We need a seven-axis collaborative arm for a firm that runs sampling cells in food plants. It picks up insulated steel cups (74 mm across, 200 mm tall, 1 kg full), carries them level round posts and tips them out. It comes with a hand for those cups, and on other days it carries other tools. The firm does its own repairs and pays for every hour a cell stands. One fitter with hand tools should be able to change any drive in two hours without re-teaching the cell.

Payload is 5 kg, hand included, centred up to 100 mm beyond the tool face. I want at least 700 mm from shoulder to wrist, work all round the foot, 1.5 m/s at the tool when stretched out, and return to a taught point within 0.1 mm. People stand beside it, so it must stop on contact, hold its pose when power fails, let us free someone with motor power off, and show its state from every side. The cells get splashed: IP54. Two people carry the arm in, so keep it under 40 kg without hand or mounting hardware. The steel table has six M8 threads, two columns 200 mm apart with 190 mm between rows, and 300 x 500 mm is free for the mounting. Tools fit ISO 9409-1-50-4-M6. Our control box stays: 48 V at 20 A (40 A for seconds), a second 48 V line at 2 A, 24 V and CAN, on one M23 cable with twelve poles and earth. Its emergency stop cuts both 48 V lines, and a key feeds the small one and the 24 V from a battery. Expect about 400 W in normal use. There is air at 6 bar, and its hose may come up behind the arm.

We'll build 200 a year. Aim for €12,000 build cost each and no more than €50,000 of tooling in all. We're a turning and milling shop with two fitters and nothing bigger than an arbor press. What we can't cut ourselves we buy in.

## Design

**What the stretched arm asks of each joint**

The worst static case is the arm held out level with 5 kg centred 100 mm past the tool face. I choose two spans of 400 mm and put the tool face 175 mm beyond the wrist centre, so the load hangs 1,075 mm from the shoulder pitch axis, J2.

My mass budget, drives included, is upper arm 5 kg, elbow 4, forearm 3.5, wrist fork 1, wrist head 3.5 and flange 0.3. With their centres at about 0.18, 0.38, 0.58, 0.75, 0.84 and 0.965 m:

- J2: (8.4 + 5 x 1.075) kg m x 9.81 = 135 N m.
- J4, the elbow: (2.7 + 5 x 0.675) x 9.81 = 60 N m. J3 sees the same when the elbow is bent sideways.
- J6, the wrist pitch: about 15 N m.

Spans of 350 mm would only just reach 700 mm. Spans of 450 mm would raise J4 to about 65 N m, which leaves almost nothing under the 67 N m of the reducer that I want there.

**Roll and pitch in turn, each pitch joint carried from one side**

Roll and pitch joints alternate, so the elbow can swing round a post while the cup stays where it is. Each pitch joint is carried by one cheek. A fork with two cheeks would be stiffer, but J2's motor, brake and board reach 102 mm behind the reducer's seat. A second cheek would have to go round them and would block the opening through which brake and board are serviced. With one cheek, the reducer's crossed roller bearing carries the whole overhung moment.

Both wrist drives sit in the head, which leaves the fork a thin cheek. The price is more mass far out; it is in the sums above.

**Seven cartridges in four sizes**

A planetary gearhead with 3 arc minutes of play would let the tool move 0.85 mm at 975 mm. That rules it out against 0.1 mm, so I buy strain wave units.

| Joint | Size, ratio | Rated / peak | Static need |
|---|---|---|---|
| J1, J2 | 32, 120:1 | 178 / 350 N m | 135 at J2 |
| J3, J4 | 25, 100:1 | 67 / 157 N m | 60 |
| J5 | 20, 100:1 | 40 / 82 N m | 15 |
| J6, J7 | 17, 100:1 | 24 / 54 N m | 15 at J6 |

One size smaller fails at J2 (67 N m) and at J4 (40 N m). At 70% efficiency J2's 2.2 N m motor gives 2.2 x 120 x 0.7 = 185 N m, and J4's 1.1 N m motor gives 77. J1 and J2 turn at 120°/s, the others at 180°/s, so the motors run at 2,400 and 3,000 rpm.

Each cartridge holds reducer, frameless motor, spring-applied brake, two encoders and drive board on one hollow axis. J1 to J4 share one brake, rear bearing, encoder set and bare board, and J5 to J7 share a smaller set. That keeps the operator's spares shelf short. J2's brake holds 2 x 120 = 240 N m against 135.

The output encoder reads 20 bits, or 0.006 mm at 975 mm. It is zeroed on the bench against the dowel holes, so a new drive brings the joint's zero back to within the dowels' play. At J2, 0.03 mm at 36 mm on the output and 0.02 mm at 66 mm on the flange add up to 1.1 mm at 975 mm.

**Links that come apart from outside**

The seven links are A356 sand castings with 4 mm general walls, milled at the seats and painted. Die casting would give thinner, cleaner links, but seven dies at even €10,000 each exceed the whole tooling budget. Milling hollow links from solid would waste most of the block. The five link covers and the wrist cap are sintered PA12. The covers' hooks and the cap's inward-closing rim would need moulds with slides, which 200 a year cannot pay for.

At J1, J3 and J5 axial screws would lie buried inside the next link. Instead the upper link slides onto a turned output hub, is clocked by a key pin and is held by twelve radial countersunk screws under the black seal ring. Unplug the bus behind the link's cover, peel the ring back, take out the screws, and the link lifts off. At J2, J4 and J6 the output screws are reached through the window under a cover.

**Stops where a link could strike the arm**

J2, J4 and J6 run ±105°, ±115° and ±110°. A steel lug on the reducer's flange runs in an arc groove and stops the link 2° further on. At J2's peak torque with the arm's weight on top, (350 + 135) / 0.066 m = 7.3 kN goes through one 5 mm dowel, or about 370 MPa in shear. That dowel is therefore a hardened one. The sum leaves out the blow of an arm that arrives at full speed; what lug, dowel and the cast end of the groove then bear has to be worked out before release. The roll joints run ±180° and only the controller limits them.

**Wires inside, air outside**

Slip rings would wear and cost money at every joint, and ±180° is enough to work all round. The bus runs down the middle of each joint, gripped on both sides, and twists. At J1 the bundle is about 7.2 mm thick with 200 mm between grips, so half a turn lengthens its outer wires by only 0.3 mm. Every section is a finished harness with plugs.

Lifting at full speed takes (135 x 2.09 + 60 x 3.14) / 0.7 = 670 W, or 14 A at 48 V. J2 alone at peak torque and full speed would take 22 A, so the controller plans moves within 20 A. Brakes, gate supplies and the light ring have their own 48 V line. The emergency stop opens both lines. The box's key feeds the brake line and the 24 V line from its battery with the motor line open, and a button at the flange then lifts a chosen brake.

The air line winds round the outside, so a leaking hose is changed without opening the arm. It slides through a ring on the upper arm, is tied at the head and draws on a loop behind the base.

**Keeping splashes out of turning gaps**

Each joint gap is 0.5 mm, or 1 mm at J6. A moulded NBR ring with an outward-leaning lip wipes the machined rim across it. Foam lies under the covers, and O-rings under closing plate, inlet socket and tool flange. A polycarbonate ring at the wrist, lit by 24 LEDs, shows the arm's state, with the gaps listed below.

**Table, foot and hand**

The foot is 220 mm across. A cast foot that reached all the table's screws would be a much larger casting, so a milled plate of 250 x 440 x 20 mm adapts it. The arm stands 95 mm off the plate's middle, because a centred foot would cover the middle pair of screws.

The hand is a bought parallel gripper with milled fingers and acetal pads cut to the cup's radius. At 100 N a jaw and a friction of 0.2 it holds 40 N, four times the full cup's weight. The jaws meet the cup 2 mm before their stroke ends, so the air keeps pressing.

**Order of building**

Drives are built and tested on the bench, and dowels are pressed into bare castings on the arbor press. J1, J3 and J5 then go together as drive, hub, link and ring, J2 and J4 as drive and link with its ring already on. The harness sections are threaded through the drives on the bench and plugged together link by link. Base, shoulder and J2's drive are joined before they are bolted to the plate. The finished head goes on as one unit, then covers, hand and air line.

**Check against the brief**

- 5 kg at 100 mm: met on static torque; J3 and J4 are tightest, 60 of 67 N m. Link stiffness round the open windows, and the reducers' bearings under the tilting moment, are to be tested.
- Reach: met, 800 mm. All-round work: met, ±180° at J1.
- Tool speed: met, 2.09 rad/s x 0.975 m = 2.0 m/s.
- Return within 0.1 mm: to be tested.
- Under 40 kg: budget 33.8 kg, to be weighed.
- Table: met, six M8 and 250 x 440 mm. Tool face: met but for the pin hole. The hand's 6 mm pin is pressed into its adapter and slides into a 6.03 mm hole in the face, where the standard has 6 H7, 6.012 mm at most. The hole must be reamed to that, and the pin be one that slides in it; a pin fixed in the face would bar every tool without a hole for it.
- Control box: connector and lines met, 5 A on each of four 8 A contacts and about 1.4 of 2 A on the brake line. The 14 A leaves out winding losses and the wrist, so the current and the 400 W average are to be tested.
- Stop on contact, from motor current and the difference between encoders: to be tested. Holding without power: met by brake torque, 240 N m against 135 at J2, 200 against 60 at J3 and J4, 50 against 15 at J5 and J6. Freeing a person: provided for, to be tested with the box.
- State visible from every side: missed from straight behind the head, which hides the ring, and in an emergency stop, which cuts the ring's supply; met otherwise. A second ring round the base must show it there, and both must run on the 24 V line, which stays on. The base ring's seal, board and lead, and the feed and LED strings for 24 V, have to be worked out.
- IP54: to be tested.
- Cup grip: met at rest; fast moves and tipping are to be tested.
- Drive change in two hours: to be tested; missed with hand tools at J1, where one fitter needs a hoist for the 26 kg above. A cranked stand, supplied with the arm, must carry what lies above J1 or J2 while the drive is out; how it grips the links and lets the drive out past it has to be worked out. Without re-teaching: to be tested for cups, missed where a tool needs 0.1 mm. A reference pin in the cell, touched well off each joint's axis at set-up and again after a change, must correct the new drive's zero. Where it stands, and what on the arm touches it, have to be worked out; how closely it corrects is to be tested.
- €12,000 and €50,000: not costed. Sand castings, sintered covers, shared drive parts and the bought gripper serve them. Quotes for parts, patterns and moulds have to be added up, and so have the hours that two fitters need for 200 arms a year.

Some weak spots stay open. The air line hangs in a loose loop when unwound, and the cell's paths must allow for it. A spring reel under the table, where the hose comes up, must draw the slack in before it catches someone; its room there has to be checked and its pull tested. A roll joint that lost its angle could overtwist its cable. The drives are to store their angles when the brakes close, but a new one has none: the controller must lock it until the fitter has checked the cable's twist. The closed head holds two drives, and its warming needs a test. The light ring's glue must be cut to change its board.

**Dark ring, loose hose, heavy shoulder**

The model that follows has none of the changes still asked for above. Lights, hose reel, stand, reference pin, end stops, pin hole and roll-joint lock all hold up its release.

design.py (build123d, millimetres) builds the pieces and their assembly, and ends with product, the parts list, where each made piece names the folder of its shop programs. Part 1 of 3:

FILE: design.py
import math
from collections import defaultdict, namedtuple
from functools import cache

from build123d import *


# Axes. In each link's frame Z runs along the link and Y along its pitch axis, which passes through the origin.
SHOULDER_HEIGHT, SPAN, FLANGE_Z = 310, 400, 175
POSE = {1: -57, 2: 59.5, 3: -19.5, 4: 84, 5: -66, 6: -88, 7: -49}
RANGE = {1: 180, 2: 105, 3: 180, 4: 115, 5: 180, 6: 110, 7: 180}
SPEED = {1: 120, 2: 120, 3: 180, 4: 180, 5: 180, 6: 180, 7: 180}
SHOW = ((0.9, (0, -14, -2, -6, -8, 2, 19)), (1.2, (45, -23, -13, -19, -9, -11, 42)), (0.9, (70, -5, -24, -24, 4, -19, 35)),
        (1.1, (70, -5, -24, -24, 4, -19, 182)), (1.1, (45, -23, -13, -19, -9, -11, 42)), (1.2, (0, 0, 0, 0, 0, 0, 0)))
OVERRUN = 2  # degrees that a stop groove runs on past the end of a pitch range
FIT, SLIP, K5, BOND = 0.015, 0.05, 0.004, 0.025  # on the radius: small and large spigots, bearing seats, glue gaps
LIGHT_PRESS = 0.012  # on the radius, of encoder hubs and rings
LEAD_IN, LIP_SQUEEZE, PIN_PLAY = 0.5, 0.4, 0.03
PIN_OVER = 0.008  # on the diameter of the hardened dowels: ISO 8734, m6
SEAL_DEPTH, SEAL_W = 0.75, 1.4  # of an O-ring's groove, in cords

# Adapter plate and base
PLATE_W, PLATE_L, PLATE_T, PLATE_Y, PLATE_CORNER = 250, 440, 20, -95, 4
PLATE_SCREW_PITCH, PLATE_SCREW_L, PLATE_SCREW_SINK = (200, 190), 20, 9
PLATE_PIN = (115, 195)  # two dowel holes at opposite corners, from the plate's middle
FOOT_R, FOOT_T, FOOT_BORE_R, FOOT_SCREW_R, FOOT_DOWEL_R, FOOT_SCREW_SEAT = 110, 15, 67, 96, 89, 9
FOOT_DOWEL_HOLE, FOOT_SLOT = 6 + PIN_PLAY, 2  # one dowel centres the foot in a hole; the other clocks it in a slot, so much longer than wide
RELIEF_R, RELIEF_W, RELIEF_ARC, RELIEF_DEPTH = 106, 20, 62, 2  # the foot stands on a ring with four pads round it
LID_R, LID_T, LID_RECESS, LID_SCREW_R, LID_SCREWS = 79, 2, 5.5, 75, 8  # closing plate
LID_SEAL, INLET_SEAL, FLANGE_SEAL = (140, 1.5), (20, 1), (65, 1)  # O-rings, bore and cord
COLUMN_DRAFT = 2.4
INLET_Z, INLET_Y, INLET_FACE, INLET_WALL, INLET_BORE, INLET_PITCH, INLET_PIN_R = 48, 80.5, 36, 6.5, 20, 20, 6  # M23 socket at the back
EARTH_DROP, EARTH_FACE, NUT_T, TERMINAL_T = 17, 16, 3.2, 0.8  # M4 earth stud below the socket

# Skins. A row is a section across Z: z, half width in x, y from, y to, y of the widest line, fullness toward -y and +y.
WALL, FLANK, DECK, COVER_WALL, CAP_WALL = 4, 0.01, 4.5, 2.6, 1.6
ROWS = {
    1: ((0, 83, -110, 121, 35, 2, 3.8), (-60, 83, -114, 121, 22, 3.2, 4.2), (-100, 85, -114, 120, 5, 4, 4.1),
        (-124, 87, -102, 107, 0, 2.5, 2.4), (-141, 83, -84, 87, 0, 2, 2), (-152, 82.5, -82.5, 82.5, 0, 2, 2)),
    2: ((0, 78, -121, -38, -70, 4, 3), (60, 72, -118, -37, -70, 3.8, 2.3), (102, 67, -113, -31, -67, 3.3, 2),
        (121, 67, -110, -2, -58, 3, 2), (131, 68, -108, 40, -47, 2.8, 2), (154, 75, -102, 76, -27, 2.4, 2),
        (194, 82, -90, 84, -8, 2.2, 2), (226, 76, -79, 76, -3, 2, 2), (249.5, 65, -65, 65, 0, 2, 2)),
    3: ((0, 70, -104, 109, 22, 2, 3), (-50, 70, -96, 105, 17, 2.2, 2.9), (-90, 68, -76, 93, 7, 2.2, 2.5),
        (-118, 66, -66, 78, 0, 2, 2.1), (-133, 65, -65, 68, 0, 2, 2), (-142, 65, -65, 65, 0, 2, 2)),
    4: ((0, 70, -113, -42, -70, 4.2, 3), (60, 63, -111, -42, -69, 4, 2.3), (103, 57, -109, -33, -67, 3.5, 2),
        (122, 56, -107, -2, -59, 3.1, 2), (132, 58, -106, 40, -47, 2.8, 2), (153, 69, -102, 78, -26, 2.4, 2),
        (190, 84, -92, 87, -8, 2.2, 2), (225, 81, -80, 81, -2, 2, 2), (249.5, 65, -65, 65, 0, 2, 2)),
    5: ((0, 63, -90, 108, 72, 2, 3), (-45, 63, -88, 105, 57, 3, 3.2), (-85, 65, -80, 97, 25, 3.2, 2.9),
        (-115, 68, -71, 83, 3, 2.2, 2.3), (-132, 67, -68, 71, 0, 2, 2), (-142, 65, -65, 65, 0, 2, 2)),
    6: ((-67, 3, -24, -16, -20, 2, 2), (-65, 14, -42, 4, -20, 2.1, 2.1), (-58, 27, -58, 30, -17, 2.4, 2.4),
        (-46, 39, -71, 74, -12, 2.6, 3), (-25, 53, -75, 100, -5, 2.6, 4), (0, 57, -73, 104, 0, 2.5, 4),
        (30, 57, -70, 80, 0, 2.3, 3), (60, 55, -69, 57, -4, 2.2, 2.2), (85, 55, -66, 52, -6, 2.1, 2),
        (106, 55.5, -57, 55.5, 0, 2, 2)),
}
# The scoop that makes room for the next link: corners (y, z, radius) of its side view, and the radius on its rim
SCOOPS = {1: (((-150, -141, 0), (2, -101, 16)), 7), 3: (((-150, -127, 0), (8, -105, 14), (-37.5, -68, 12)), 4), 5: (((-150, -116, 0), (57.5, -101, 40)), 3)}
# Roll joints: radius and width of the black ring, and the height of its middle in the link below
ROLL = {1: (82.5, 10, 153), 3: (65, 8, 254), 5: (65, 8, 254)}
RING_T, JOINT_GAP = 3, 0.5
LIP_ROOT, LIP_T, LIP_TIP, LIP_REACH = 1.2, 0.8, 0.65, 1.4  # each ring is a V-ring: its lip leans outward and wipes the machined rim across the gap
RIM_WALL, NECK_WALL, NECK_SCREWS, HUB_RIM = 4, 6, 12, 9.5  # neck and screws under the ring
KEY_D, KEY_L, KEY_OUT, KEY_DROP = 4, 10, 2, 2  # a pin in the hub's rim clocks the neck by a keyway
NECK_SCREW = {1: (4, 16), 3: (3, 12), 5: (3, 12)}
NECK_PLAY = {1: SLIP, 3: 0.03, 5: SLIP}  # on the hub's radius: the screws draw the neck in by so much before they clamp it
# Pitch joints: radius of the boss, and how far its face and the reducer's seat lie off the centre line
PITCH = {2: (75, 32.5, 15.5), 4: (60, 37.5, 23.5), 6: (48, 56.5, 45)}
PITCH_RING_W = 8
WEB_OVERLAP = 16  # a lobe's web runs so far past its boss, into the wall of the link
ELBOW_POCKET_Z = -36  # below this the cheek is cored out round the seat of J4; above, the sand would be too thin
WRIST_RING, WRIST_GROOVE_W = (44.5, 4), 4  # radius and width of the rings at J6, in a groove of the head, and at J7, behind the light ring
SWEEP_R = 65  # fork and head are both faced this far out, where they pass each other
STOP_ARC, STOP_FOOT, STOP_PLAY = 54, 5, 0.3  # a steel lug on the reducer runs in a groove of the next link
CLOCK = {1: 60, 2: 180, 3: 120, 4: 180, 5: 180, 6: 210, 7: 180}  # turns each drive's bus socket toward its cable
# Covers: y and lean of the parting face, then the window's large radius, length between centres and small radius
COVERS = {1: (86, 16, 57, 55, 30), 2: (-95, 7, 57, 58, 28), 3: (62, 14, 50, 52, 27), 4: (-91, 8, 50, 56, 24), 5: (87, 4, 42, 44, 24)}
COVER_LAND = {1: 0.6, 2: 0.6, 4: 0.6, 5: 0.6}  # blunts the rims that would run out to a feather edge
HOOK_ARC, HOOK_T, HOOK_BARB, HOOK_PLAY, RIB_T = 42, 2.4, 0.8, 0.35, 1.6
HOOK_LEDGE = 2  # the underside of each window's rim is machined so far in
TAB_T = 3.6  # the short hook at a cover's tail is stiff, and goes under the rim first
GASKET_T, GASKET_ROOM, GASKET_BAND = 2, 1.2, (3, 7)  # squeezed 40%, or 25% when the cover hangs on its hooks
# Countersunk screws that plug the cores' vent holes: their size, and for each a point of the skin and the way out
VENT_SCREW, VENT_SINK = (2, 5), 0.2
VENTS = {0: [((0, -82, 105), (0, -1, 0))], 1: [((81, 13, 3), (1, 0, 0))], 2: [((68, -42, 217), (0.8, -0.5, 0.3))], 3: [((8, -6, 68), (0.1, -0.1, 1))],
         4: [((-71, -41, 216), (-0.8, -0.5, 0.2))], 5: [((56, -39, -118), (0.8, -0.5, 0))], 6: [((54, 46, -3), (1, 0.1, 0)), ((54, -13, 85), (1, -0.1, 0))]}

# Wrist head and flange
CAP_RIM = ((33, -90), (33, -25), (31, 5), (24, 28), (9, 50), (-13, 65), (-38, 75), (-66, 82), (-95, 86))  # (y, z)
CAP_GAP, CAP_BEAD, CAP_BEAD_BAND = 1, 1.5, (0.3, 3)  # a foam bead takes up the cast rim's scatter
LUG_W, LUG_T, CAP_SEAT = 12, 7, 3
CAP_SCREWS = (((49, 15, 17), (1, 0, 0)), ((-49, 15, 17), (-1, 0, 0)), ((0, 15, -51), (0, 0, -1)), ((0, -56, 68), (0, -1, 0)))
HEAD_END, HEAD_END_WALL, NOSE_R, NOSE_END, J7_SEAT = 106, 6, 44, 136, 130
LIGHT_R, LIGHT_WALL, LIGHT_EDGE = 55.5, 2.5, 4
LIGHT_BOARD_R, LIGHT_LEAD_ANGLE, LIGHT_LEAD_HOLE, LED_COUNT = (44.5, 52.5), 240, 6, 24
FLANGE_R, FLANGE_LEDGE, FLANGE_SPLIT, FLANGE_ROOM_R, FLANGE_SCREW_R, FLANGE_PORT_Z = 42, 155.5, 166.5, 32.5, 37.2, 160.8
SOCKET_ANGLE, BUTTON_ANGLE, FLANGE_SCREW_ANGLE = 180, 270, 15
FLANGE_FLOOR, FLANGE_SPIGOT, FLANGE_CHANNEL, TOOL_THREAD = 161, 1, 22, 9  # blind holes end in lobes; channels between them clear the plugs
TOOL_BOARD_R, TOOL_BOARD_SCREW_R = 31.5, 28
ISO_PILOT, ISO_STEP, ISO_BORE, ISO_BORE_DEPTH, ISO_CIRCLE = 63, 4.5, 31.5, 6, 50  # ISO 9409-1-50-4-M6

# Hand, along the tool axis from the wrist centre
ADAPTER_END, GRIPPER_Z, GUIDE_Z, SLOT_Z, GRIPPER_END, JAW_END, FINGER_END = 184, 191, 222, 233, 251, 258, 370
ADAPTER_SINK = 6.5
GRIPPER_W, GUIDE_W, GRIPPER_T, GRIPPER_SCREW_PITCH = 56, 84, 40, 18
JAW_STROKE, JAW_RESERVE = 10, 2  # the pads meet the cup before the stroke ends, so that the air presses them on
FINGER_X, FINGER_T, FINGER_H, FINGER_FOOT, FINGER_SCREWS_X, PAD_SCREWS_Z = 50, 6, 18, 8, (24, 34), (324, 341)
PORT_Z, FITTING_H, FITTING_L, HOSE_D = 212, 33, 15, 4
WRAP_D, MOUNT_L, MOUNT_W, MOUNT_H, MOUNT_PITCH, EYE_R, EYE_WIRE = 9.6, 24, 14, 3.2, 14, 11, 2
EYE_Z = MOUNT_H + EYE_R
HOSE_MOUNTS = {2: ((30, 77, 198), (-0.8, 0.3, 0.5)), 6: ((-48, -41, 91), (0.6, -0.6, 0.5))}  # on each link, a point and the hose's way
CUP_Z, CUP_R, CUP_FOOT_R, CUP_TOP, CUP_H, PAD_L, PAD_T = 343, 37, 34, -43, 200, 52, 13

# Boards and cable brackets
BOARD_T, GROMMET_HOLE, GROMMET_LIP, BRACKET_SLOT = 1.6, 9.5, 1.2, 4
BRACKET_W, BRACKET_T, BRACKET_FOOT, BRACKET_WALL_Y, BRACKET_EYE, BRACKET_H, BRACKET_PITCH = 20, 1.5, 4, 7, 12, 20, 12
PILLAR_ANGLE, PLATE_SCREW_ANGLE, BRAKE_SCREW_ANGLE, PIN_ANGLE = 30, 40, 70, 15
READER_ARC, READER_SCREW_ANGLES, BRAKE_LEAD_ANGLE = (80, 165), (92, 128), 0
PLUG_ANGLE = {"outer": 90, "inner": 210, "motor": 330, "brake": 62, "encoder": 240, "reader": 155, "light": 56}
MAIN_BUS = ("+48V", "+48V", "SAFE", "CANH", "GND", "GND", "+48V", "+48V", "+24V", "CANL", "GND", "GND")  # from the inlet to J4
BUS = ("+48V", "+48V", "GND", "GND", "SAFE", "+24V", "CANH", "CANL")
WRIST_BUS, TOOL_BUS = ("CANH", "CANL", "GND", "SAFE", "+24V", "WRIST"), ("+24V", "GND", "CANH", "CANL")
# The grommets of each joint: size, bore, which is 0.3 under the bundle that passes, and length of the grip in a board
GRIPS = {**dict.fromkeys((1, 2, 3), ("large", 6.9, 2.4)), 4: ("medium", 5.2, 2.4), **dict.fromkeys((5, 6), ("small", 4.1, 1.6)), 7: ("tool", 2.7, 2.8)}
PEG_D, PEG_BACK = 1.7, 3.7  # pegs of the Nano-Fit bus sockets, behind the mouth
MOTOR_PITCH = 3.5  # MR30
SAFE_AMPS, LOGIC_AMPS = 1.2, 1.2  # seven brakes with the gate supplies; eight controllers with the tool
READER_NETS = ("+3V3", "GND", "SCK", "MISO", "CS1", "CS2")
TOOL_PLUGS = {"bus": (19, 90, 270), "socket": (14, SOCKET_ANGLE, SOCKET_ANGLE), "button": (14, BUTTON_ANGLE, BUTTON_ANGLE)}  # radius and angle of each mouth, and the way that it faces
THREAD_PITCH = {2: 0.4, 2.5: 0.45, 3: 0.5, 4: 0.7, 5: 0.8, 6: 1, 8: 1.25}
FINE_PITCH = 0.5  # M8 x 0.5, the mounting thread of panel sockets and buttons
CLEARANCE = {2: 2.4, 2.5: 2.9, 3: 3.4, 4: 4.5, 5: 5.5, 6: 6.6, 8: 9}


class Sizes:
    """A named set of sizes."""

    def __init__(self, **sizes):
        self.__dict__.update(sizes)


HOUSING_SPIGOT, HOUSING_THREAD = 3, 5.5  # the brake plate's spigot in the drive housing, and the threads for its screws, which end clear of the stator's bore
# What sits behind a motor comes in two sizes: bearing, brake, encoders and board
LARGE = Sizes(name="large", shaft=25, shaft_bore=21.5, tube=20, tube_bore=17.5, bearing="6805", bearing_od=37, bearing_w=7, brake=62, brake_l=15, brake_nm=2, brake_g=230,
              ring=44, reader_r=32, screw=3, pillar_r=38, pillar_l=28, board_r=45, tube_bearing="6704", tube_bearing_od=27,
              spring_w=3, spring_free=3.5, shim_od=26, pegs={"outer": 6.25, "inner": 6.25},
              plug_r={"outer": 27, "inner": 28, "motor": 38, "brake": 29, "encoder": 28})
SMALL = Sizes(name="small", shaft=20, shaft_bore=16.5, tube=15, tube_bore=12, bearing="6804", bearing_od=32, bearing_w=7, brake=44, brake_l=12.5, brake_nm=0.5, brake_g=90,
              ring=31, reader_r=23.5, screw=2.5, pillar_r=26.5, pillar_l=27, board_r=33, tube_bearing="6702", tube_bearing_od=21,
              spring_w=2.6, spring_free=3, shim_od=20, pegs={"outer": 3.75, "inner": 2.5},
              plug_r={"outer": 22.5, "inner": 17.5, "motor": 27, "brake": 23.5, "encoder": 21.5, "light": 26})


class Drive(Sizes):
    """One size of joint drive. Z points to the output, and z = 0 is the seat of the reducer's flange."""

    def __init__(self, **sizes):
        super().__init__(**sizes)
        self.teeth_r = 1.27 * self.size
        self.pilot_r = self.hollow / 2 + 2.5  # the cable tube's collar centres the next link on the output
        self.web_top = self.out_z + self.web
        self.ring_z = self.flange_t + self.screw + 6  # middle of the black ring at a roll joint
        self.stack_top = self.input_z - 2.5
        self.stack_end = self.stack_top - self.stack
        self.plate_front = self.stack_end - self.overhang - 1
        self.housing_end = self.plate_front - HOUSING_SPIGOT
        self.bearing_front = self.plate_front + 1
        self.bearing_back = self.bearing_front - self.rear.bearing_w
        self.plate_back = self.plate_front - self.rear.bearing_w - 1.5
        self.brake_back = self.plate_back - self.rear.brake_l
        self.board_z = self.plate_back - self.rear.pillar_l
        self.rear_bore_r = self.stator / 2 - 1
        self.plate_screw_r = (self.rear_bore_r + self.housing / 2) / 2
        self.lead_r = (self.stator + self.stator_bore) / 4
        self.stop_w = self.flange - self.circle
        self.bracket_r = self.out_circle / 2 + 10


# Light hollow strain wave units, size 32 of the high-torque series, and frameless motors that give their rated torques at 70% efficiency.
# Each motor is wound for 38 V of back EMF at its joint's full speed; amps is its current at motor_nm
D32 = Drive(size=32, ratio=120, rear=LARGE, flange=142, flange_t=11, circle=132, screw=5, screw_l=25, body=115, depth=32.5, out_z=25, out=97, out_circle=72, out_n=12, out_screw=5, web=8,
            bore=36, hollow=44, input=54, input_z=-39.5, input_circle=45, input_screw=4, input_screw_l=25, rated=178, peak=350, grams=3600,
            stator=100, stator_bore=75, stack=15, overhang=6, rotor_bore=62, slots=24, motor_nm=2.2, amps=14.5, motor_g=610, sleeve=121, housing=110, lip=4, seat_t=12, pin=(20, 9), stop_pin=28, out_pin=(5, 12))
D25 = Drive(size=25, ratio=100, rear=LARGE, flange=110, flange_t=9, circle=102, screw=4, screw_l=20, body=90, depth=27.5, out_z=21, out=76, out_circle=57, out_n=12, out_screw=4, web=6,
            bore=29, hollow=35, input=42, input_z=-33.5, input_circle=35.5, input_screw=3, input_screw_l=25, rated=67, peak=157, grams=1600,
            stator=85, stator_bore=63, stack=13, overhang=5.5, rotor_bore=51, slots=18, motor_nm=1.1, amps=9, motor_g=400, sleeve=94, housing=93.6, lip=3, seat_t=9, pin=(16, 7), stop_pin=24, out_pin=(4, 10))
D20 = Drive(size=20, ratio=100, rear=SMALL, flange=90, flange_t=8, circle=84, screw=3, screw_l=16, body=74, depth=25.5, out_z=19, out=62, out_circle=46, out_n=8, out_screw=4, web=6,
            bore=21, hollow=26, input=34, input_z=-31.5, input_circle=27.5, input_screw=3, input_screw_l=20, rated=40, peak=82, grams=1100,
            stator=70, stator_bore=51, stack=10, overhang=5, rotor_bore=40, slots=18, motor_nm=0.75, amps=6.2, motor_g=230, sleeve=78, housing=77.6, lip=3, seat_t=7, pin=(16, 8), out_pin=(4, 10))
D17 = Drive(size=17, ratio=100, rear=SMALL, flange=80, flange_t=7, circle=74, screw=3, screw_l=16, body=64, depth=21.5, out_z=17, out=54, out_circle=40, out_n=12, out_screw=3, web=5,
            bore=19, hollow=24, input=32, input_z=-26.5, input_circle=26.5, input_screw=2.5, input_screw_l=20, rated=24, peak=54, grams=700,
            stator=60, stator_bore=43, stack=10, overhang=4.5, rotor_bore=33, slots=18, motor_nm=0.5, amps=4.1, motor_g=170, sleeve=68, housing=67.6, lip=3, seat_t=8, pin=(16, 7), stop_pin=20, out_pin=(3, 8))
DRIVES = {1: D32, 2: D32, 3: D25, 4: D25, 5: D20, 6: D17, 7: D17}
PILOT_L, SHAFT_FLAT, LEAD_NOTCH = 3, 0.6, 14
ENCODER_GAP, ENCODER_T, READER_Z, OUTPUT_RING_Z = 0.8, 2.5, 4.6, 7.5  # behind the brake
SHAFT_END_Z, TUBE_BEARING_Z, TUBE_BEARING_W, ENCODER_HUB_L = 1.8, 2.2, 4, 9.5  # behind the brake
SHAFT_STEP, TUBE_STEP = 0.7, 0.5  # shoulders for the encoder hub and for the output ring's shims
SHIM, READER_POST = 0.8, 4.2  # packs of 0 to 1.6, in steps of 0.05, set each encoder gap to a 0.4 feeler: first the reader's, then the output ring's
BRAKE_AIR = 0.2  # of the released brake
SPRING_ROOM, SPRING_T, SPRING_PLAY, SPRING_BITE, PRELOAD = 1.6, 0.4, 0.2, 0.2, 50  # the wave spring behind the rear bearing, and its newtons in that room

TABLE = Pos(0, 0, PLATE_SCREW_L + PLATE_SCREW_SINK - PLATE_T)  # the top of the steel table; the plate's screws reach down into it to z = 0
LINK = [TABLE * Pos(0, 0, PLATE_T)]
for joint, length in zip(POSE, (SHOULDER_HEIGHT, 0, SPAN, 0, SPAN, 0, 0)):
    LINK.append(LINK[-1] * Pos(0, 0, length) * (Rot(0, 0, POSE[joint]) if joint % 2 else Rot(0, POSE[joint], 0)))

UP, DOWN = (Align.CENTER, Align.CENTER, Align.MIN), (Align.CENTER, Align.CENTER, Align.MAX)
FLIP = Rot(180, 0, 0)


def sides(j):
    """The link that houses drive j and the link on its output. Both wrist drives sit in the head."""
    return (6, 5) if j == 6 else (j - 1, j)


def seat(j):
    """Where drive j lies in the link that houses it."""
    if j in PITCH:
        return Rot(-90 if j == 6 else 90, 0, 0) * Pos(0, 0, PITCH[j][2]) * Rot(0, 0, CLOCK[j])
    return Pos(0, 0, J7_SEAT if j == 7 else ROLL[j][2] - DRIVES[j].ring_z) * Rot(0, 0, CLOCK[j])


def output(j):
    """Where drive j lies in the link on its output; Y points the way that the cable leaves."""
    return Pos(0, 0, {1: -SHOULDER_HEIGHT, 3: -SPAN, 5: -SPAN}.get(j, 0)) * seat(j) * Rot(0, 0, -CLOCK[j])


def mouth(j):
    """Radius and height above the seat of the bore round the flange of drive j."""
    d = DRIVES[j]
    if j in ROLL:
        return ROLL[j][0] - RIM_WALL, d.ring_z - ROLL[j][1] / 2 - JOINT_GAP
    return d.flange / 2 + 0.5, NOSE_END - J7_SEAT if j == 7 else PITCH[j][1] - PITCH[j][2]


def hub_radius(j):
    return ROLL[j][0] - RING_T - NECK_WALL


def lobe_face(j):
    """Height above the seat of the face that turns over the boss of pitch joint j."""
    return SCOOPS[5][0][-1][0] - PITCH[6][2] if j == 6 else mouth(j)[1] + JOINT_GAP


def ring_size(j):
    """Radius and width of the black ring that seals joint j."""
    return WRIST_RING if j > 5 else ROLL[j][:2] if j in ROLL else (PITCH[j][0], PITCH_RING_W)


# ---------------------------------------------------------------- features
# kind: drill, ream, tap or "fine tap" (through), "blind tap", "blind ream", flat (a counterbore), sunk (countersunk) or "sunk tap" (a countersunk blind tap).
# Each place's Z points out of the hole.
Holes = namedtuple("Holes", "kind d depth places")


def polar(r, angle):
    return r * math.cos(math.radians(angle)), r * math.sin(math.radians(angle))


def circle(r, count, z=0, start=0, frame=Pos(), flip=False):
    return [frame * Pos(*polar(r, start + 360 * k / count), z) * (FLIP if flip else Pos()) for k in range(count)]


def radial(r, count, z, start=0, frame=Pos()):
    return [frame * Rot(0, 0, start + 360 * k / count) * Pos(r, 0, z) * Rot(0, 90, 0) for k in range(count)]


def facing(point, way):
    return Plane(point, z_dir=way).location


def drill(*patterns):
    """Cuts hole patterns into the part that is being built."""
    for kind, d, depth, places in patterns:
        with Locations(*(p * Pos(0, 0, -depth) for p in places)):
            Cylinder((CLEARANCE[d] if kind == "sunk" else d) / 2, depth + 0.3, align=UP, mode=Mode.SUBTRACT)
            if kind in ("blind tap", "sunk tap"):
                Cylinder((d - THREAD_PITCH[d]) / 2, 3 * THREAD_PITCH[d], align=DOWN, mode=Mode.SUBTRACT)
        if kind == "sunk":
            with Locations(*(p * Pos(0, 0, 1) for p in places)):
                Cone(d / 2, 1.12 * d + 1.2, 0.62 * d + 1.2, align=DOWN, mode=Mode.SUBTRACT)
        if kind == "sunk tap":
            with Locations(*places):
                Cylinder(1.12 * d + 0.2, 1, align=UP, mode=Mode.SUBTRACT)
                Cone(d / 2, 1.12 * d + 0.2, 0.62 * d + 0.2, align=DOWN, mode=Mode.SUBTRACT)


def chamfered(profile):
    """The points of a turned profile, whose corners are (r, z) or (r, z, chamfer)."""
    points = []
    for before, corner, after in zip(profile[-1:] + profile, profile, profile[1:] + profile[:1]):
        if len(corner) == 2:
            points.append(corner)
        else:
            points += [tuple(c + (n - c) * corner[2] / math.dist(corner[:2], near[:2]) for c, n in zip(corner[:2], near)) for near in (before, after)]
    return points


def turned(profile):
    with BuildPart() as piece:
        with BuildSketch(Plane.XZ):
            with BuildLine():
                Polyline(*chamfered(profile), close=True)
            make_face()
        revolve(axis=Axis.Z)
    return piece.part


def band(r0, r1, z0, z1):
    return [(r0, z0), (r1, z0), (r1, z1), (r0, z1)]


def seal_groove(bore, cord, z):
    return band(bore / 2, bore / 2 + SEAL_W * cord, z, z + SEAL_DEPTH * cord)


def turned_and_drilled(profile, holes):
    with BuildPart() as piece:
        add(turned(profile))
        drill(*holes)
    return piece.part


# ---------------------------------------------------------------- skins
def even(rows, pitch=10):
    """Rows at even steps, on fair curves along the given ones."""
    steps = [math.hypot(b[0] - a[0], max(abs(v - u) for u, v in zip(a[1:4], b[1:4]))) for a, b in zip(rows, rows[1:])]
    rates = [[(v - u) / h for u, v in zip(a, b)] for a, b, h in zip(rows, rows[1:], steps)]
    slopes = [rates[0], *([2 * p * q / (p + q) if p * q > 0 else 0 for p, q in zip(a, b)] for a, b in zip(rates, rates[1:])), rates[-1]]
    out, count = [], round(sum(steps) / pitch)
    for i in range(count + 1):
        s, k = i * sum(steps) / count, 0
        while k < len(steps) - 1 and s > steps[k]:
            s, k = s - steps[k], k + 1
        t, h = s / steps[k], steps[k]
        out.append([(1 + 2 * t) * (1 - t) ** 2 * a + t * (1 - t) ** 2 * h * p + t * t * (3 - 2 * t) * b + t * t * (t - 1) * h * q
                    for a, b, p, q in zip(rows[k], rows[k + 1], slopes[k], slopes[k + 1])])
    for _ in range(2):
        out = [out[0], *([(a + 2 * b + c) / 4 for a, b, c in zip(*three)] for three in zip(out, out[1:], out[2:])), out[-1]]
    return out


def domed(rows):
    """Closes the first row by turning it about the pitch axis."""
    z, w, y0, y1, mid, n0, n1 = rows[0]
    way, dome = math.copysign(1, z - rows[1][0]), []
    for angle in map(math.radians, range(3, 90, 6)):
        f = math.sin(angle)
        dome.append((z + way * w * math.cos(angle), w * f, mid + (y0 - mid) * f ** (2 / n0), mid + (y1 - mid) * f ** (2 / n1), mid, n0, n1))
    return dome + list(rows)


def outline(z, w, y0, y1, mid, n0, n1, count=28):
    points = []
    for t in (2 * math.pi * k / count for k in range(count)):
        y = (y0 + y1) / 2 + (y1 - y0) / 2 * math.cos(t)
        full = ((y - mid) / (y1 - mid)) ** n1 if y > mid else ((mid - y) / (mid - y0)) ** n0
        points.append(Vector(math.copysign(w * math.sqrt(max(round(1 - full, 9), 0)), -math.sin(t)), y, z))
    return points


@cache
def body(k, wall=0, flank=0):
    """The loft through the rows of link k, or the room that a wall of that thickness leaves inside it; flank is the share of the width that the side walls get on top."""
    net = [outline(z, w * (1 - flank), y0, y1 - w * flank * (k == 2), *row) for z, w, y0, y1, *row in even(ROWS[k] if k == 6 else domed(ROWS[k]))][::-1 if k % 2 else 1]
    if wall:
        last = len(net) - 1
        net = [[p - (ring[(j + 1) % len(ring)] - ring[j - 1]).cross(net[min(i + 1, last)][j] - net[max(i - 1, 0)][j]).normalized() * wall
                for j, p in enumerate(ring)] for i, ring in enumerate(net)]
        for i in (0, last):
            net[i] = [Vector(p.X, p.Y, sum(q.Z for q in net[i]) / len(net[i])) for p in net[i]]
    return Solid.make_loft([Wire([Edge.make_spline(ring, periodic=True, parameters=list(range(len(ring) + 1)))]) for ring in net])


def scoop(k, wall=0):
    corners = SCOOPS[k][0]
    with BuildPart() as cutter:
        with BuildSketch(Plane.YZ) as side:
            Polygon((corners[-1][0], 150), (-150, 150), *(c[:2] for c in corners), align=None)
            for y, z, radius in corners[1:]:
                fillet(side.vertices().sort_by_distance((y, z, 0))[0], radius)
            if wall:
                offset(amount=wall, kind=Kind.INTERSECTION)
        extrude(amount=130, both=True)
    return cutter.part


def scoop_rim(part):
    lofted = part.faces().filter_by(GeomType.BSPLINE)[0]
    return [e for f in part.faces().sort_by(Axis.Z)[1:-1] if f != lofted for e in f.edges() if e in lofted.edges()]


@cache
def skin(k):
    """The outer shape of link k with its cover; 0 is the base."""
    with BuildPart() as link:
        if k == 0:
            radius, width, height = ROLL[1]
            top = height - width / 2 - JOINT_GAP
            add(turned([(0, 0), (FOOT_R, 0), (FOOT_R - 0.4, FOOT_T), (radius + COLUMN_DRAFT, FOOT_T), (radius, top), (0, top)]))
            for edge, blend in ((0, 4), (-1, 1.5)):
                fillet(link.edges().filter_by(GeomType.CIRCLE).group_by(Axis.Z)[1].sort_by(SortBy.RADIUS)[edge], blend)
        else:
            add(body(k))
        if k in SCOOPS:
            add(scoop(k), mode=Mode.SUBTRACT)
            fillet(scoop_rim(link), SCOOPS[k][1])
        if k == 1:
            add(seat(2) * turned([(0, -34), (PITCH[2][0] + 3, -34), (PITCH[2][0], mouth(2)[1]), (0, mouth(2)[1])]))
        if k == 3:  # a full land for the ring's lip
            add(seat(4) * turned(band(0, PITCH[4][0], mouth(4)[1] - 2 * WALL, mouth(4)[1])))
        if k in (2, 4):
            radius, face = PITCH[k][0], lobe_face(k)
            add(output(k) * turned(band(0, radius, face, face + 34)))
            add(output(k) * turned(band(radius - RING_T, radius + 10, face, face + PITCH_RING_W)), mode=Mode.SUBTRACT)
        if k == 6:
            split(bisect_by=Plane.XZ.offset(-PITCH[6][1]), keep=Keep.TOP)
            add(turned([(0, HEAD_END - 1), (NOSE_R, HEAD_END - 1), (NOSE_R, NOSE_END), (0, NOSE_END)]))
    return link.part


def inlet():
    return Pos(0, INLET_Y, INLET_Z) * Rot(-90, 0, 0)


def deck(k):
    """The face on which the cover of link k lies: Z points out, Y along the link away from the pitch axis."""
    y, lean = COVERS[k][:2]
    return Plane((0, y, 0), x_dir=(1, 0, 0), z_dir=(0, *polar(math.copysign(1, y), lean)))


def window(k, grow=0):
    """The pear-shaped opening under the cover of link k."""
    large, length, small = COVERS[k][2:]
    lean = math.degrees(math.asin((large - small) / length))
    (ax, ay), (bx, by) = polar(large + grow, lean), polar(small + grow, lean)
    with BuildSketch() as opening:
        with BuildLine():
            ThreePointArc((-ax, ay), (0, -large - grow), (ax, ay))
            Line((ax, ay), (bx, length + by))
            ThreePointArc((bx, length + by), (0, length + small + grow), (-bx, length + by))
            Line((-bx, length + by), (-ax, ay))
        make_face()
    return opening.sketch


def prism(k, grow, low, high):
    with BuildPart() as block:
        extrude(deck(k).offset(low) * window(k, grow), high - low, dir=deck(k).z_dir)
    return block.part


def cap_side(gap=0):
    """All that lies on the cap's side of its rim."""
    with BuildPart() as side:
        with BuildSketch(Plane.YZ):
            with BuildLine():
                rim = [(y - gap, z - gap) for y, z in CAP_RIM]
                Spline(*rim[1:], tangents=((0, 1), (-1, 0.1)))
                Polyline(rim[-1], (rim[-1][0], rim[0][1]), rim[0], rim[1])
            make_face()
        extrude(amount=80, both=True)
    return side.part


def cap_lugs(outward=0):
    """Four lugs that rise from the head into the cap; below the rim they reach outward to the wall"""
    with BuildPart() as lugs:
        for point, way in CAP_SCREWS:
            root = (0, 0, 1) if way[1] else (0, 1, 0)
            with Locations(Plane(point, x_dir=root, z_dir=way) * Pos(-LUG_W / 2, 0, outward)):
                Box(39 if way[1] else 27, LUG_W, LUG_T + outward, align=(Align.MIN, Align.CENTER, Align.MAX))
    return lugs.part


@cache
def room(k):
    """The cored hollow of link k"""
    with BuildPart() as hollow:
        if k == 0:
            inside, top = ROLL[1][0] - WALL, seat(1).position.Z - D32.lip - D32.seat_t
            add(turned([(0, FOOT_T), (inside + COLUMN_DRAFT, FOOT_T, 3), (inside - COLUMN_DRAFT, top, 4), (0, top)]))  # the wall thickens toward the risers
            for boss, r in (inlet(), INLET_FACE / 2 + 3), (earth_stud(), EARTH_FACE / 2):
                add(boss * turned([(0, 5), (r + 5, 5), (r, -INLET_WALL), (0, -INLET_WALL)]), mode=Mode.SUBTRACT)
        else:
            add(body(k, WALL, FLANK * (k in (1, 2, 4))))
        if k in SCOOPS:
            add(scoop(k, WALL + 0.5), mode=Mode.SUBTRACT)
            if SCOOPS[k][1] > WALL:  # keeps the wall whole behind a wide blend
                fillet(scoop_rim(hollow), SCOOPS[k][1] - WALL)
            split(bisect_by=Plane(output(k)).offset(DRIVES[k].web_top + WALL), keep=Keep.TOP)
        if k == 1:
            add(seat(2) * turned([(0, -30), (PITCH[2][0] - 2, -30), (PITCH[2][0] - WALL - 1.5, -D32.lip - D32.seat_t), (0, -D32.lip - D32.seat_t)]))
        if k == 3:
            back, (bore, face) = -D25.lip - D25.seat_t, mouth(4)
            add(seat(4) * turned([(0, back), (bore + WALL, back), (bore + WALL + 1, face), (0, face)]), mode=Mode.SUBTRACT)
            with Locations((0, -PITCH[4][2] - back, ELBOW_POCKET_Z)):
                Box(200, 100, 200, align=(Align.CENTER, Align.MAX, Align.MIN), mode=Mode.SUBTRACT)
        if k in (2, 4):
            split(bisect_by=Plane(seat(k + 1)).offset(-DRIVES[k + 1].lip - DRIVES[k + 1].seat_t), keep=Keep.BOTTOM)
            add(output(k) * turned(band(0, PITCH[k][0] + WEB_OVERLAP, 0, DRIVES[k].web_top)), mode=Mode.SUBTRACT)
            add(output(k) * turned(band(0, PITCH[k][0] - WALL - 3, DRIVES[k].web_top, DRIVES[k].web_top + 18)))
        if k == 5:
            add(output(6) * turned([(0, 0), (PITCH[6][0], 0), (PITCH[6][0] - 4, D17.web_top), (0, D17.web_top)]), mode=Mode.SUBTRACT)
        if k == 6:
            split(bisect_by=Plane.XY.offset(HEAD_END - HEAD_END_WALL), keep=Keep.BOTTOM)
            with Locations((0, PITCH[6][2] - D17.lip - D17.seat_t, mouth(6)[0] + WALL + 0.5)):
                Box(200, 100, 200, align=(Align.CENTER, Align.MIN, Align.MAX), mode=Mode.SUBTRACT)
            groove_r, floor = wrist_groove()[1]
            with Locations(Pos(0, PITCH[6][2] + floor, groove_r) * Rot(45, 0, 0)):  # a haunch keeps the wall whole behind the groove of the J6 ring
                Box(200, 4 * WALL, 2 * WALL, mode=Mode.SUBTRACT)
            split(bisect_by=Plane.XZ.offset(WALL - PITCH[6][1]), keep=Keep.TOP)
            add(cap_lugs(LUG_W), mode=Mode.SUBTRACT)
        if k in COVERS:
            split(bisect_by=deck(k).offset(-DECK), keep=Keep.BOTTOM)
    return hollow.part


# ---------------------------------------------------------------- links
def seat_profile(j):
    """The stepped bore that takes drive j."""
    d, (radius, top) = DRIVES[j], mouth(j)
    low = (HEAD_END - HEAD_END_WALL - J7_SEAT if j == 7 else -d.lip - d.seat_t) - 0.5
    return [(0, low), (d.sleeve / 2, low), (d.sleeve / 2, -d.lip, LEAD_IN), (radius, -d.lip), (radius, top + 1), (0, top + 1)]


def neck_profile(j):
    """The neck of the link above roll joint j: it slides onto the output hub and carries the black ring."""
    d, (radius, width, _), inside = DRIVES[j], ROLL[j], hub_radius(j)
    top, low = d.ring_z + width / 2, d.ring_z - width / 2
    return [(inside, low, LEAD_IN), (radius - RING_T, low), (radius - RING_T, top + 1), (inside, top + 1)]


def wrist_groove():
    """The groove round the mouth of drive J6 that holds its ring"""
    radius, width = WRIST_RING
    return band(radius - RING_T, radius - RING_T + WRIST_GROOVE_W, lobe_face(6) - JOINT_GAP - width, lobe_face(6))


def recess_profile(j):
    """The recess of a lobe, which takes the output of pitch drive j."""
    d = DRIVES[j]
    return [(0, lobe_face(j) - 1), (d.body / 2 + 0.6, lobe_face(j) - 1), (d.body / 2 + 0.6, d.out_z), (d.pilot_r, d.out_z, LEAD_IN),
            (d.pilot_r, d.web_top + 1), (0, d.web_top + 1)]


def stop_arc(j):
    """Start and sweep of the groove in which the stop lug of pitch joint j runs"""
    half = RANGE[j] + OVERRUN + STOP_ARC / 2
    return CLOCK[j] + PIN_ANGLE - half, 2 * half


def keyway(j):
    """Width, centre of the round end, and top of the keyway in the neck above roll joint j"""
    return KEY_D + 0.05, hub_radius(j) + KEY_OUT - 0.3, DRIVES[j].ring_z - KEY_DROP + KEY_D / 2 + 0.3


def output_pin(d, z, frame=Pos()):
    return circle(d.out_circle / 2, 1, z, 180 / d.out_n, frame)


def seat_holes(j):
    d = DRIVES[j]
    return [Holes("blind tap" if j == 7 else "tap", d.screw, d.seat_t, circle(d.circle / 2, 12, -d.lip, frame=seat(j))),
            Holes("blind ream" if j == 7 else "ream", d.screw, d.seat_t, circle(d.circle / 2, 1, -d.lip, PIN_ANGLE, seat(j)))]


def output_holes(j, frame=Pos()):
    """The screw circle on the output of drive j, the threads for its cable bracket, and the hole for its dowel."""
    d = DRIVES[j]
    return [Holes("drill", CLEARANCE[d.out_screw], d.web, circle(d.out_circle / 2, d.out_n, d.web_top, frame=frame)),
            Holes("tap", 3, d.web, [frame * Pos(side * BRACKET_PITCH / 2, d.bracket_r, d.web_top) for side in (-1, 1)]),
            Holes("ream", d.out_pin[0], d.web, output_pin(d, d.web_top, frame))]


@cache
def vents(k):
    places = []
    for point, way in VENTS[k]:
        spot, normal = min(skin(k).find_intersection_points(Axis(point, way)), key=lambda hit: (hit[0] - Vector(point)).length)
        places.append(facing(spot, normal) * Pos(0, 0, -VENT_SINK))
    return Holes("sunk tap", VENT_SCREW[0], VENT_SCREW[1] + 1, places)


def cover_screws(k, height=0):
    """Two screws at the tail of each far cover"""
    _, length, small = COVERS[k][2:]
    return [deck(k) * Pos(0, length, height) * Pos(*polar(small + 13, angle)) for angle in (25, 155)] if k % 2 else []


def neck_holes(j):
    return Holes("sunk", NECK_SCREW[j][0], NECK_WALL + 0.5, radial(ROLL[j][0] - RING_T, NECK_SCREWS, DRIVES[j].ring_z, 15, output(j)))


def lid_screws(z, flip=True):
    return circle(LID_SCREW_R, LID_SCREWS, z, 180 / LID_SCREWS, flip=flip)


def foot_dowel_hole():
    return Holes("blind ream", FOOT_DOWEL_HOLE, 9, circle(FOOT_DOWEL_R, 1, flip=True))


def earth_stud():
    return inlet() * Pos(0, EARTH_DROP, 0)


def light_screws():
    return circle(sum(LIGHT_BOARD_R) / 2, 3, HEAD_END, 30)


def light_lead():
    return Pos(*polar(sum(LIGHT_BOARD_R) / 2, LIGHT_LEAD_ANGLE), HEAD_END)


def mount_holes(k):
    return [Holes("tap", 3, WALL + 2, mount_screws(k, 0))] if k in HOSE_MOUNTS else []


def link_holes(k):
    holes = [h for j in DRIVES if sides(j)[0] == k for h in seat_holes(j)]
    holes += [h for j in PITCH if sides(j)[1] == k for h in output_holes(j, output(j))]
    if k in ROLL:
        holes += [neck_holes(k), Holes("blind tap", 3, 6, cover_screws(k))]
    if k == 0:
        holes += [Holes("drill", CLEARANCE[8], FOOT_T, circle(FOOT_SCREW_R, 4, 0, 45, flip=True)),
                  Holes("flat", 14, FOOT_T + 1 - FOOT_SCREW_SEAT, circle(FOOT_SCREW_R, 4, FOOT_T + 1, 45)),
                  foot_dowel_hole(),
                  Holes("tap", 3, FOOT_T - LID_RECESS, lid_screws(LID_RECESS)),
                  Holes("flat", INLET_FACE, 5, [inlet() * Pos(0, 0, 5)]), Holes("flat", EARTH_FACE, 5, [earth_stud() * Pos(0, -3, 5)]),
                  Holes("drill", INLET_BORE, INLET_WALL, [inlet()]), Holes("flat", INLET_BORE + 2 * SEAL_W * INLET_SEAL[1], SEAL_DEPTH * INLET_SEAL[1], [inlet()]),
                  Holes("tap", 4, INLET_WALL, [earth_stud()]),
                  Holes("tap", 3, INLET_WALL, circle(INLET_PITCH / math.sqrt(2), 4, 0, 45, inlet()))]
    if k == 6:
        holes += [Holes("tap", 2.5, LUG_T, [facing(*screw) for screw in CAP_SCREWS]), Holes("blind tap", 2, 3.2, light_screws()),
                  Holes("drill", LIGHT_LEAD_HOLE, HEAD_END_WALL + 0.5, [light_lead()])]
    return holes + mount_holes(k) + [vents(k)]


def link(k):
    """The machined casting of link k."""
    with BuildPart() as casting:
        add(skin(k))
        add(room(k), mode=Mode.SUBTRACT)
        if k in COVERS:
            split(bisect_by=deck(k), keep=Keep.BOTTOM)
            add(prism(k, 0, -DECK - 0.5, 1), mode=Mode.SUBTRACT)
        if k in ROLL:
            top, inside = DRIVES[k].web_top, hub_radius(k)
            add(output(k) * turned([(0, 0), (inside, 0), (inside, top), (inside - 3, top), (inside - 3, top + WALL + 0.5), (0, top + WALL + 0.5)]), mode=Mode.SUBTRACT)
            add(output(k) * turned(neck_profile(k)))
            width, centre, top = keyway(k)
            with BuildSketch(Plane(output(k))):
                SlotCenterPoint((centre - width, 0), (centre, 0), width)
            extrude(amount=top, mode=Mode.SUBTRACT)
        if k == 0:
            add(turned([(0, 0), (LID_R + 0.5, 0), (LID_R + 0.5, LID_RECESS), (FOOT_BORE_R, LID_RECESS), (FOOT_BORE_R, FOOT_T + 1), (0, FOOT_T + 1)]), mode=Mode.SUBTRACT)
            add(turned(seal_groove(*LID_SEAL, LID_RECESS)), mode=Mode.SUBTRACT)
            with BuildSketch():
                for middle in range(0, 360, 90):
                    SlotArc(Edge.make_circle(RELIEF_R, start_angle=-RELIEF_ARC / 2, end_angle=RELIEF_ARC / 2).rotate(Axis.Z, middle), RELIEF_W)
            extrude(amount=RELIEF_DEPTH, mode=Mode.SUBTRACT)
            with BuildSketch(), Locations((-FOOT_DOWEL_R, 0)):
                SlotCenterToCenter(FOOT_SLOT, FOOT_DOWEL_HOLE)
            extrude(amount=foot_dowel_hole().depth, mode=Mode.SUBTRACT)
        if k == 6:
            add(cap_side(), mode=Mode.SUBTRACT)
            add(cap_lugs())
            add(seat(6) * turned(wrist_groove()), mode=Mode.SUBTRACT)
        for j in DRIVES:
            if sides(j)[0] == k:
                add(seat(j) * turned(seat_profile(j)), mode=Mode.SUBTRACT)
            if sides(j)[1] == k and j in PITCH:
                add(output(j) * turned(recess_profile(j)), mode=Mode.SUBTRACT)
                start, sweep = stop_arc(j)
                with BuildSketch(Plane(output(j)).offset(lobe_face(j))):
                    SlotArc(Edge.make_circle(DRIVES[j].circle / 2, start_angle=0, end_angle=sweep).rotate(Axis.Z, start), DRIVES[j].stop_w)
                extrude(amount=DRIVES[j].out_z - lobe_face(j), mode=Mode.SUBTRACT)
        drill(*link_holes(k))
    return casting.part


def make_base():
    return link(0)


def make_shoulder():
    return link(1)


def make_upper_arm():
    return link(2)


def make_elbow():
    return link(3)


def make_forearm():
    return link(4)


def make_wrist_fork():
    return link(5)


def make_wrist_head():
    return link(6)

def make_cover(k):
    """The rounded end of link k, standing on its parting face."""
    (large, length, small), flat, middle = COVERS[k][2:], deck(k).location.inverse(), sum(GASKET_BAND) / 2
    catch = -DECK - 0.3  # the barbs' backs slope at 45 degrees, so that a wedge in the seam lifts the cover off
    with BuildPart() as fittings:  # the rib that presses the gasket, three snap hooks, and a fourth or two screw bosses at the tail
        with BuildSketch(Plane.XY.offset(GASKET_ROOM)):
            add(window(k, middle + RIB_T / 2))
            add(window(k, middle - RIB_T / 2), mode=Mode.SUBTRACT)
        extrude(amount=50)
        for angle, y, rim in [(0, 0, large), (180, 0, large), (270, 0, large)] + [(90, length, small)] * (not cover_screws(k)):
            face, back = rim - HOOK_PLAY, rim - HOOK_PLAY - (TAB_T if y else HOOK_T)
            with BuildSketch(Pos(0, y) * Rot(0, 0, angle - HOOK_ARC / 2) * Rot(90, 0, 0)):
                Polygon((back, catch - 3.6), (face - 0.2, catch - 3.6), (rim + HOOK_BARB, catch - HOOK_BARB - 0.5), (rim + HOOK_BARB, catch - HOOK_BARB),
                        (face, catch + HOOK_PLAY), (face, 50), (back, 50), align=None)
            revolve(axis=Axis((0, y, 0), (0, 0, 1)), revolution_arc=HOOK_ARC)
        for screw in cover_screws(k):
            with Locations(flat * screw):
                Cylinder(5, 50, align=UP)
    with BuildPart() as hollow:
        add(flat * body(k, COVER_WALL))
        add(fittings.part, mode=Mode.SUBTRACT)
    with BuildPart() as cover:
        add(flat * body(k))
        split(bisect_by=Plane.XY.offset(COVER_LAND.get(k, 0)), keep=Keep.TOP)
        if k in COVER_LAND:
            extrude(cover.faces().filter_by(Plane.XY)[0], COVER_LAND[k], dir=(0, 0, -1))
        add(hollow.part, mode=Mode.SUBTRACT)
        add(fittings.part.split(Plane.XY, Keep.BOTTOM))
        if k % 2:
            seats = [flat * screw for screw in cover_screws(k, COVER_WALL)]
            drill(Holes("drill", CLEARANCE[3], COVER_WALL, seats), Holes("flat", 6.2, 30, [s * Pos(0, 0, 30) for s in seats]))
    return cover.part


def make_gasket(k):
    with BuildPart() as gasket:
        with BuildSketch():
            add(window(k, GASKET_BAND[1]))
            add(window(k, GASKET_BAND[0]), mode=Mode.SUBTRACT)
        extrude(amount=GASKET_T)
    return gasket.part


def make_wrist_cap():
    screws = [facing(*screw) for screw in CAP_SCREWS]
    with BuildPart() as hollow:
        add(body(6, CAP_WALL))
        with Locations(*screws):
            Cylinder(4.5, 25, align=UP, mode=Mode.SUBTRACT)
    with BuildPart() as cap:
        add(body(6))
        add(cap_side(CAP_GAP), mode=Mode.INTERSECT)
        add(hollow.part, mode=Mode.SUBTRACT)
        drill(Holes("drill", CLEARANCE[2.5], CAP_SEAT + 1, [s * Pos(0, 0, CAP_SEAT) for s in screws]), Holes("flat", 5, 20, [s * Pos(0, 0, CAP_SEAT + 20) for s in screws]))
    return cap.part


def make_cap_gasket():
    with BuildPart() as bead:
        add(body(6, CAP_BEAD_BAND[0]))
        add(body(6, CAP_BEAD_BAND[1]), mode=Mode.SUBTRACT)
        add(cap_side(), mode=Mode.INTERSECT)
        add([cap_side(CAP_BEAD), cap_lugs()], mode=Mode.SUBTRACT)
    return bead.part


def ring_profile(radius, width):
    """From the top of the bore round the outside to the lip; z = 0 is the end of the neck that carries the ring."""
    bore, tip, eave = radius - RING_T, -JOINT_GAP - LIP_SQUEEZE, LIP_ROOT / 2
    return [(bore, width), (radius, width), (radius, eave), (radius - LIP_TIP, eave), (bore + LIP_T, LIP_ROOT + LIP_TIP),
            (bore + LIP_REACH + LIP_TIP, tip + LIP_TIP), (bore + LIP_REACH, tip), (bore, LIP_ROOT)]


def make_joint_ring(radius, width):
    return turned(ring_profile(radius, width))


def adapter_plate_holes():
    table = [Pos(x * PLATE_SCREW_PITCH[0] / 2, PLATE_Y + y * PLATE_SCREW_PITCH[1], PLATE_T) for x in (-1, 1) for y in (-1, 0, 1)]
    return [Holes("drill", CLEARANCE[8], PLATE_T, table), Holes("flat", 15, PLATE_SCREW_SINK, table), Holes("tap", 8, PLATE_T, circle(FOOT_SCREW_R, 4, PLATE_T, 45)),
            Holes("blind ream", 6, 8, circle(FOOT_DOWEL_R, 2, PLATE_T)),
            Holes("ream", 6, PLATE_T, [Pos(side * PLATE_PIN[0], PLATE_Y + side * PLATE_PIN[1], PLATE_T) for side in (-1, 1)])]


def make_adapter_plate():
    with BuildPart() as plate:
        with BuildSketch(), Locations((0, PLATE_Y)):
            RectangleRounded(PLATE_W, PLATE_L, PLATE_CORNER)
        extrude(amount=PLATE_T)
        chamfer(plate.edges().group_by(Axis.Z)[-1], 1)
        drill(*adapter_plate_holes())
        chamfer([edge for rim in plate.faces().sort_by(Axis.Z)[-1].inner_wires() for edge in rim.edges()], LEAD_IN)
    return plate.part


def make_closing_plate():
    return turned_and_drilled(band(0, LID_R, 0, LID_T), [Holes("drill", CLEARANCE[3], LID_T, lid_screws(LID_T, flip=False))])


# ---------------------------------------------------------------- made parts of the drives
def housing_profile(d):
    return [(d.body / 2, 0, LEAD_IN), (d.flange / 2, 0, 0.3), (d.flange / 2, -d.lip, 0.3), (d.sleeve / 2 - SLIP, -d.lip), (d.sleeve / 2 - SLIP, -d.depth - 1),
            (d.housing / 2, -d.depth - 7), (d.housing / 2, d.housing_end, 0.3), (d.rear_bore_r, d.housing_end), (d.rear_bore_r, d.stack_end),
            (d.stator / 2 + BOND, d.stack_end), (d.stator / 2 + BOND, -d.depth - 0.5, LEAD_IN), (d.body / 2, -d.depth - 0.5)]


def flange_holes(d, z, depth, pin_play=0.2):
    return [Holes("drill", CLEARANCE[d.screw], depth, circle(d.circle / 2, 12, z)), Holes("drill", d.screw + pin_play, depth, circle(d.circle / 2, 1, z, PIN_ANGLE))]


def housing_holes(d):
    return flange_holes(d, 0, d.lip) + [Holes("blind tap", d.rear.screw, HOUSING_THREAD, circle(d.plate_screw_r, 4, d.housing_end, PLATE_SCREW_ANGLE, flip=True))]


def make_drive_housing(d):
    return turned_and_drilled(housing_profile(d), housing_holes(d))


def rotor_shaft_profile(d):
    rear, carrier_end, end = d.rear, d.stack_end - 1, d.brake_back - SHAFT_END_Z
    nose, step = rear.shaft / 2 - SHAFT_STEP + LIGHT_PRESS, d.brake_back - TUBE_BEARING_Z - TUBE_BEARING_W + ENCODER_HUB_L
    return [(rear.shaft_bore / 2, d.input_z + PILOT_L), (d.bore / 2 - FIT, d.input_z + PILOT_L, 0.3), (d.bore / 2 - FIT, d.input_z), (d.rotor_bore / 2 + 1, d.input_z),
            (d.rotor_bore / 2 + 1, d.stack_top + 1), (d.rotor_bore / 2 - BOND, d.stack_top + 1), (d.rotor_bore / 2 - BOND, carrier_end, LEAD_IN),
            (rear.shaft / 2 + 0.8, carrier_end), (rear.shaft / 2 + 0.8, d.bearing_front), (rear.shaft / 2 + K5, d.bearing_front), (rear.shaft / 2 + K5, step, 0.3),
            (nose, step), (nose, end, 0.3), (rear.shaft_bore / 2, end)]


def rotor_shaft_holes(d):
    return [Holes("drill", CLEARANCE[d.input_screw], d.input_z - d.stack_end + 1, circle(d.input_circle / 2, 6, d.stack_end - 1, flip=True))]


def make_rotor_shaft(d):
    with BuildPart() as shaft:
        add(turned(rotor_shaft_profile(d)))
        drill(*rotor_shaft_holes(d))
        with Locations((0, 0, d.plate_back)), PolarLocations(d.rear.shaft / 2 - SHAFT_FLAT, 2):  # two flats drive the brake disc
            Box(5, 20, 30, align=(Align.MIN, Align.CENTER, Align.MAX), mode=Mode.SUBTRACT)
    return shaft.part


def brake_plate_profile(d):
    seat_r, floor = d.rear.bearing_od / 2 + FIT, d.bearing_back - SPRING_ROOM  # the reducer locates the shaft; the bearing slides here against its wave spring
    ledge = d.rear.bearing_od / 2 - d.rear.spring_w - 2 * SPRING_PLAY
    return [(seat_r, d.plate_front, LEAD_IN), (d.rear_bore_r - SLIP, d.plate_front, LEAD_IN), (d.rear_bore_r - SLIP, d.housing_end), (d.housing / 2, d.housing_end),
            (d.housing / 2, d.plate_back, 0.3), (ledge, d.plate_back), (ledge, floor), (seat_r, floor)]


def brake_screws(rear, z):
    return circle(rear.brake / 2 - 3.2, 3, z, BRAKE_SCREW_ANGLE, flip=True)


def pillars(rear, z):
    return circle(rear.pillar_r, 3, z, PILLAR_ANGLE, flip=True)


def brake_plate_holes(d):
    return [Holes("drill", d.rear.screw + 0.2, d.housing_end - d.plate_back, circle(d.plate_screw_r, 4, d.plate_back, PLATE_SCREW_ANGLE, flip=True)),
            Holes("tap", d.rear.screw, d.plate_front - d.plate_back, brake_screws(d.rear, d.plate_back) + pillars(d.rear, d.plate_back))]


def make_brake_plate(d):
    with BuildPart() as plate:
        add(turned(brake_plate_profile(d)))
        drill(*brake_plate_holes(d))
        with BuildSketch(Plane.XY.offset(d.plate_back)), PolarLocations(d.rear.brake / 2, 1, PLUG_ANGLE["motor"]):  # the motor's leads pass here
            RectangleRounded(40, LEAD_NOTCH, 4.5, align=(Align.MIN, Align.CENTER))
        extrude(amount=10, mode=Mode.SUBTRACT)
    return plate.part


def cable_tube_profile(d):
    bore, tube, step = d.rear.tube_bore / 2, d.rear.tube / 2 - K5, d.brake_back - OUTPUT_RING_Z + SHIM  # h6 in its bearing
    nose, end = d.rear.tube / 2 - TUBE_STEP + LIGHT_PRESS, step - SHIM - ENCODER_T - LEAD_IN
    return [(bore, d.out_z + PILOT_L, 1), (d.pilot_r - FIT, d.out_z + PILOT_L, LEAD_IN), (d.pilot_r - FIT, d.out_z - PILOT_L, LEAD_IN),
            (tube, d.out_z - PILOT_L), (tube, step, 0.15), (nose, step), (nose, end, 0.3), (bore, end)]


def make_cable_tube(d):
    return turned(cable_tube_profile(d))


def encoder_hub_profile(rear):
    """On the rotor's end: it carries the motor's encoder ring outside and the cable tube's bearing inside. z = 0 is the brake's back."""
    bore, seat_r, collar, end = rear.shaft / 2 - SHAFT_STEP, rear.tube_bearing_od / 2 - 2 * K5, rear.shaft / 2 + 2.8, -TUBE_BEARING_Z - TUBE_BEARING_W
    outer, front = encoder_hub_radius(rear), end + ENCODER_HUB_L
    return [(bore, front, 0.15), (collar, front, 0.3), (collar, -ENCODER_GAP), (outer, -ENCODER_GAP), (outer, end, 0.3), (seat_r, end, 0.3), (seat_r, -TUBE_BEARING_Z), (bore, -TUBE_BEARING_Z)]


def encoder_hub_radius(rear):
    return rear.tube_bearing_od / 2 + 1.1


def make_encoder_hub(rear):
    return turned(encoder_hub_profile(rear))


def make_reader_shim(rear):
    """One laminated shim under both posts of the encoder reader; it is peeled to thickness."""
    start, end = READER_SCREW_ANGLES
    with BuildPart() as shim:
        with BuildSketch():
            SlotArc(Edge.make_circle(reader_screw_radius(rear), start_angle=start, end_angle=end), READER_POST)
        extrude(amount=SHIM)
        drill(Holes("drill", 2.2, SHIM, reader_screws(rear, 0)))
    return shim.part


def stop_saddle(d):
    """Half the length between the two teeth of a stop lug, where its screw heads lie."""
    return polar(d.circle / 2, PIN_ANGLE)[1] + 0.7 * d.stop_w


def stop_lug_holes(d):
    top = d.flange_t + STOP_FOOT
    return [Holes("drill", d.screw + 0.2, STOP_FOOT, [Pos(*polar(d.circle / 2, side * PIN_ANGLE), top) for side in (-1, 1)]),
            Holes("ream", d.screw + PIN_PLAY, STOP_FOOT, circle(d.circle / 2, 1, top))]


def make_stop_lug(d):
    """The reducer's dowel takes the drive's peak torque in shear, and two flange screws hold the lug down."""
    r, half = d.circle / 2, d.stop_w / 2 - STOP_PLAY
    with BuildPart() as lug:
        with BuildSketch(Plane.XY.offset(d.flange_t)):
            SlotArc(Edge.make_circle(r, start_angle=-STOP_ARC / 2, end_angle=STOP_ARC / 2), d.stop_w)
            Circle(r + half, mode=Mode.INTERSECT)
            Circle(r - half, mode=Mode.SUBTRACT)
        extrude(amount=d.out_z - JOINT_GAP - d.flange_t)
        with Locations((r, 0, d.flange_t + STOP_FOOT)):
            Box(r, 2 * stop_saddle(d), d.out_z, align=UP, mode=Mode.SUBTRACT)
        drill(*stop_lug_holes(d))
    return lug.part
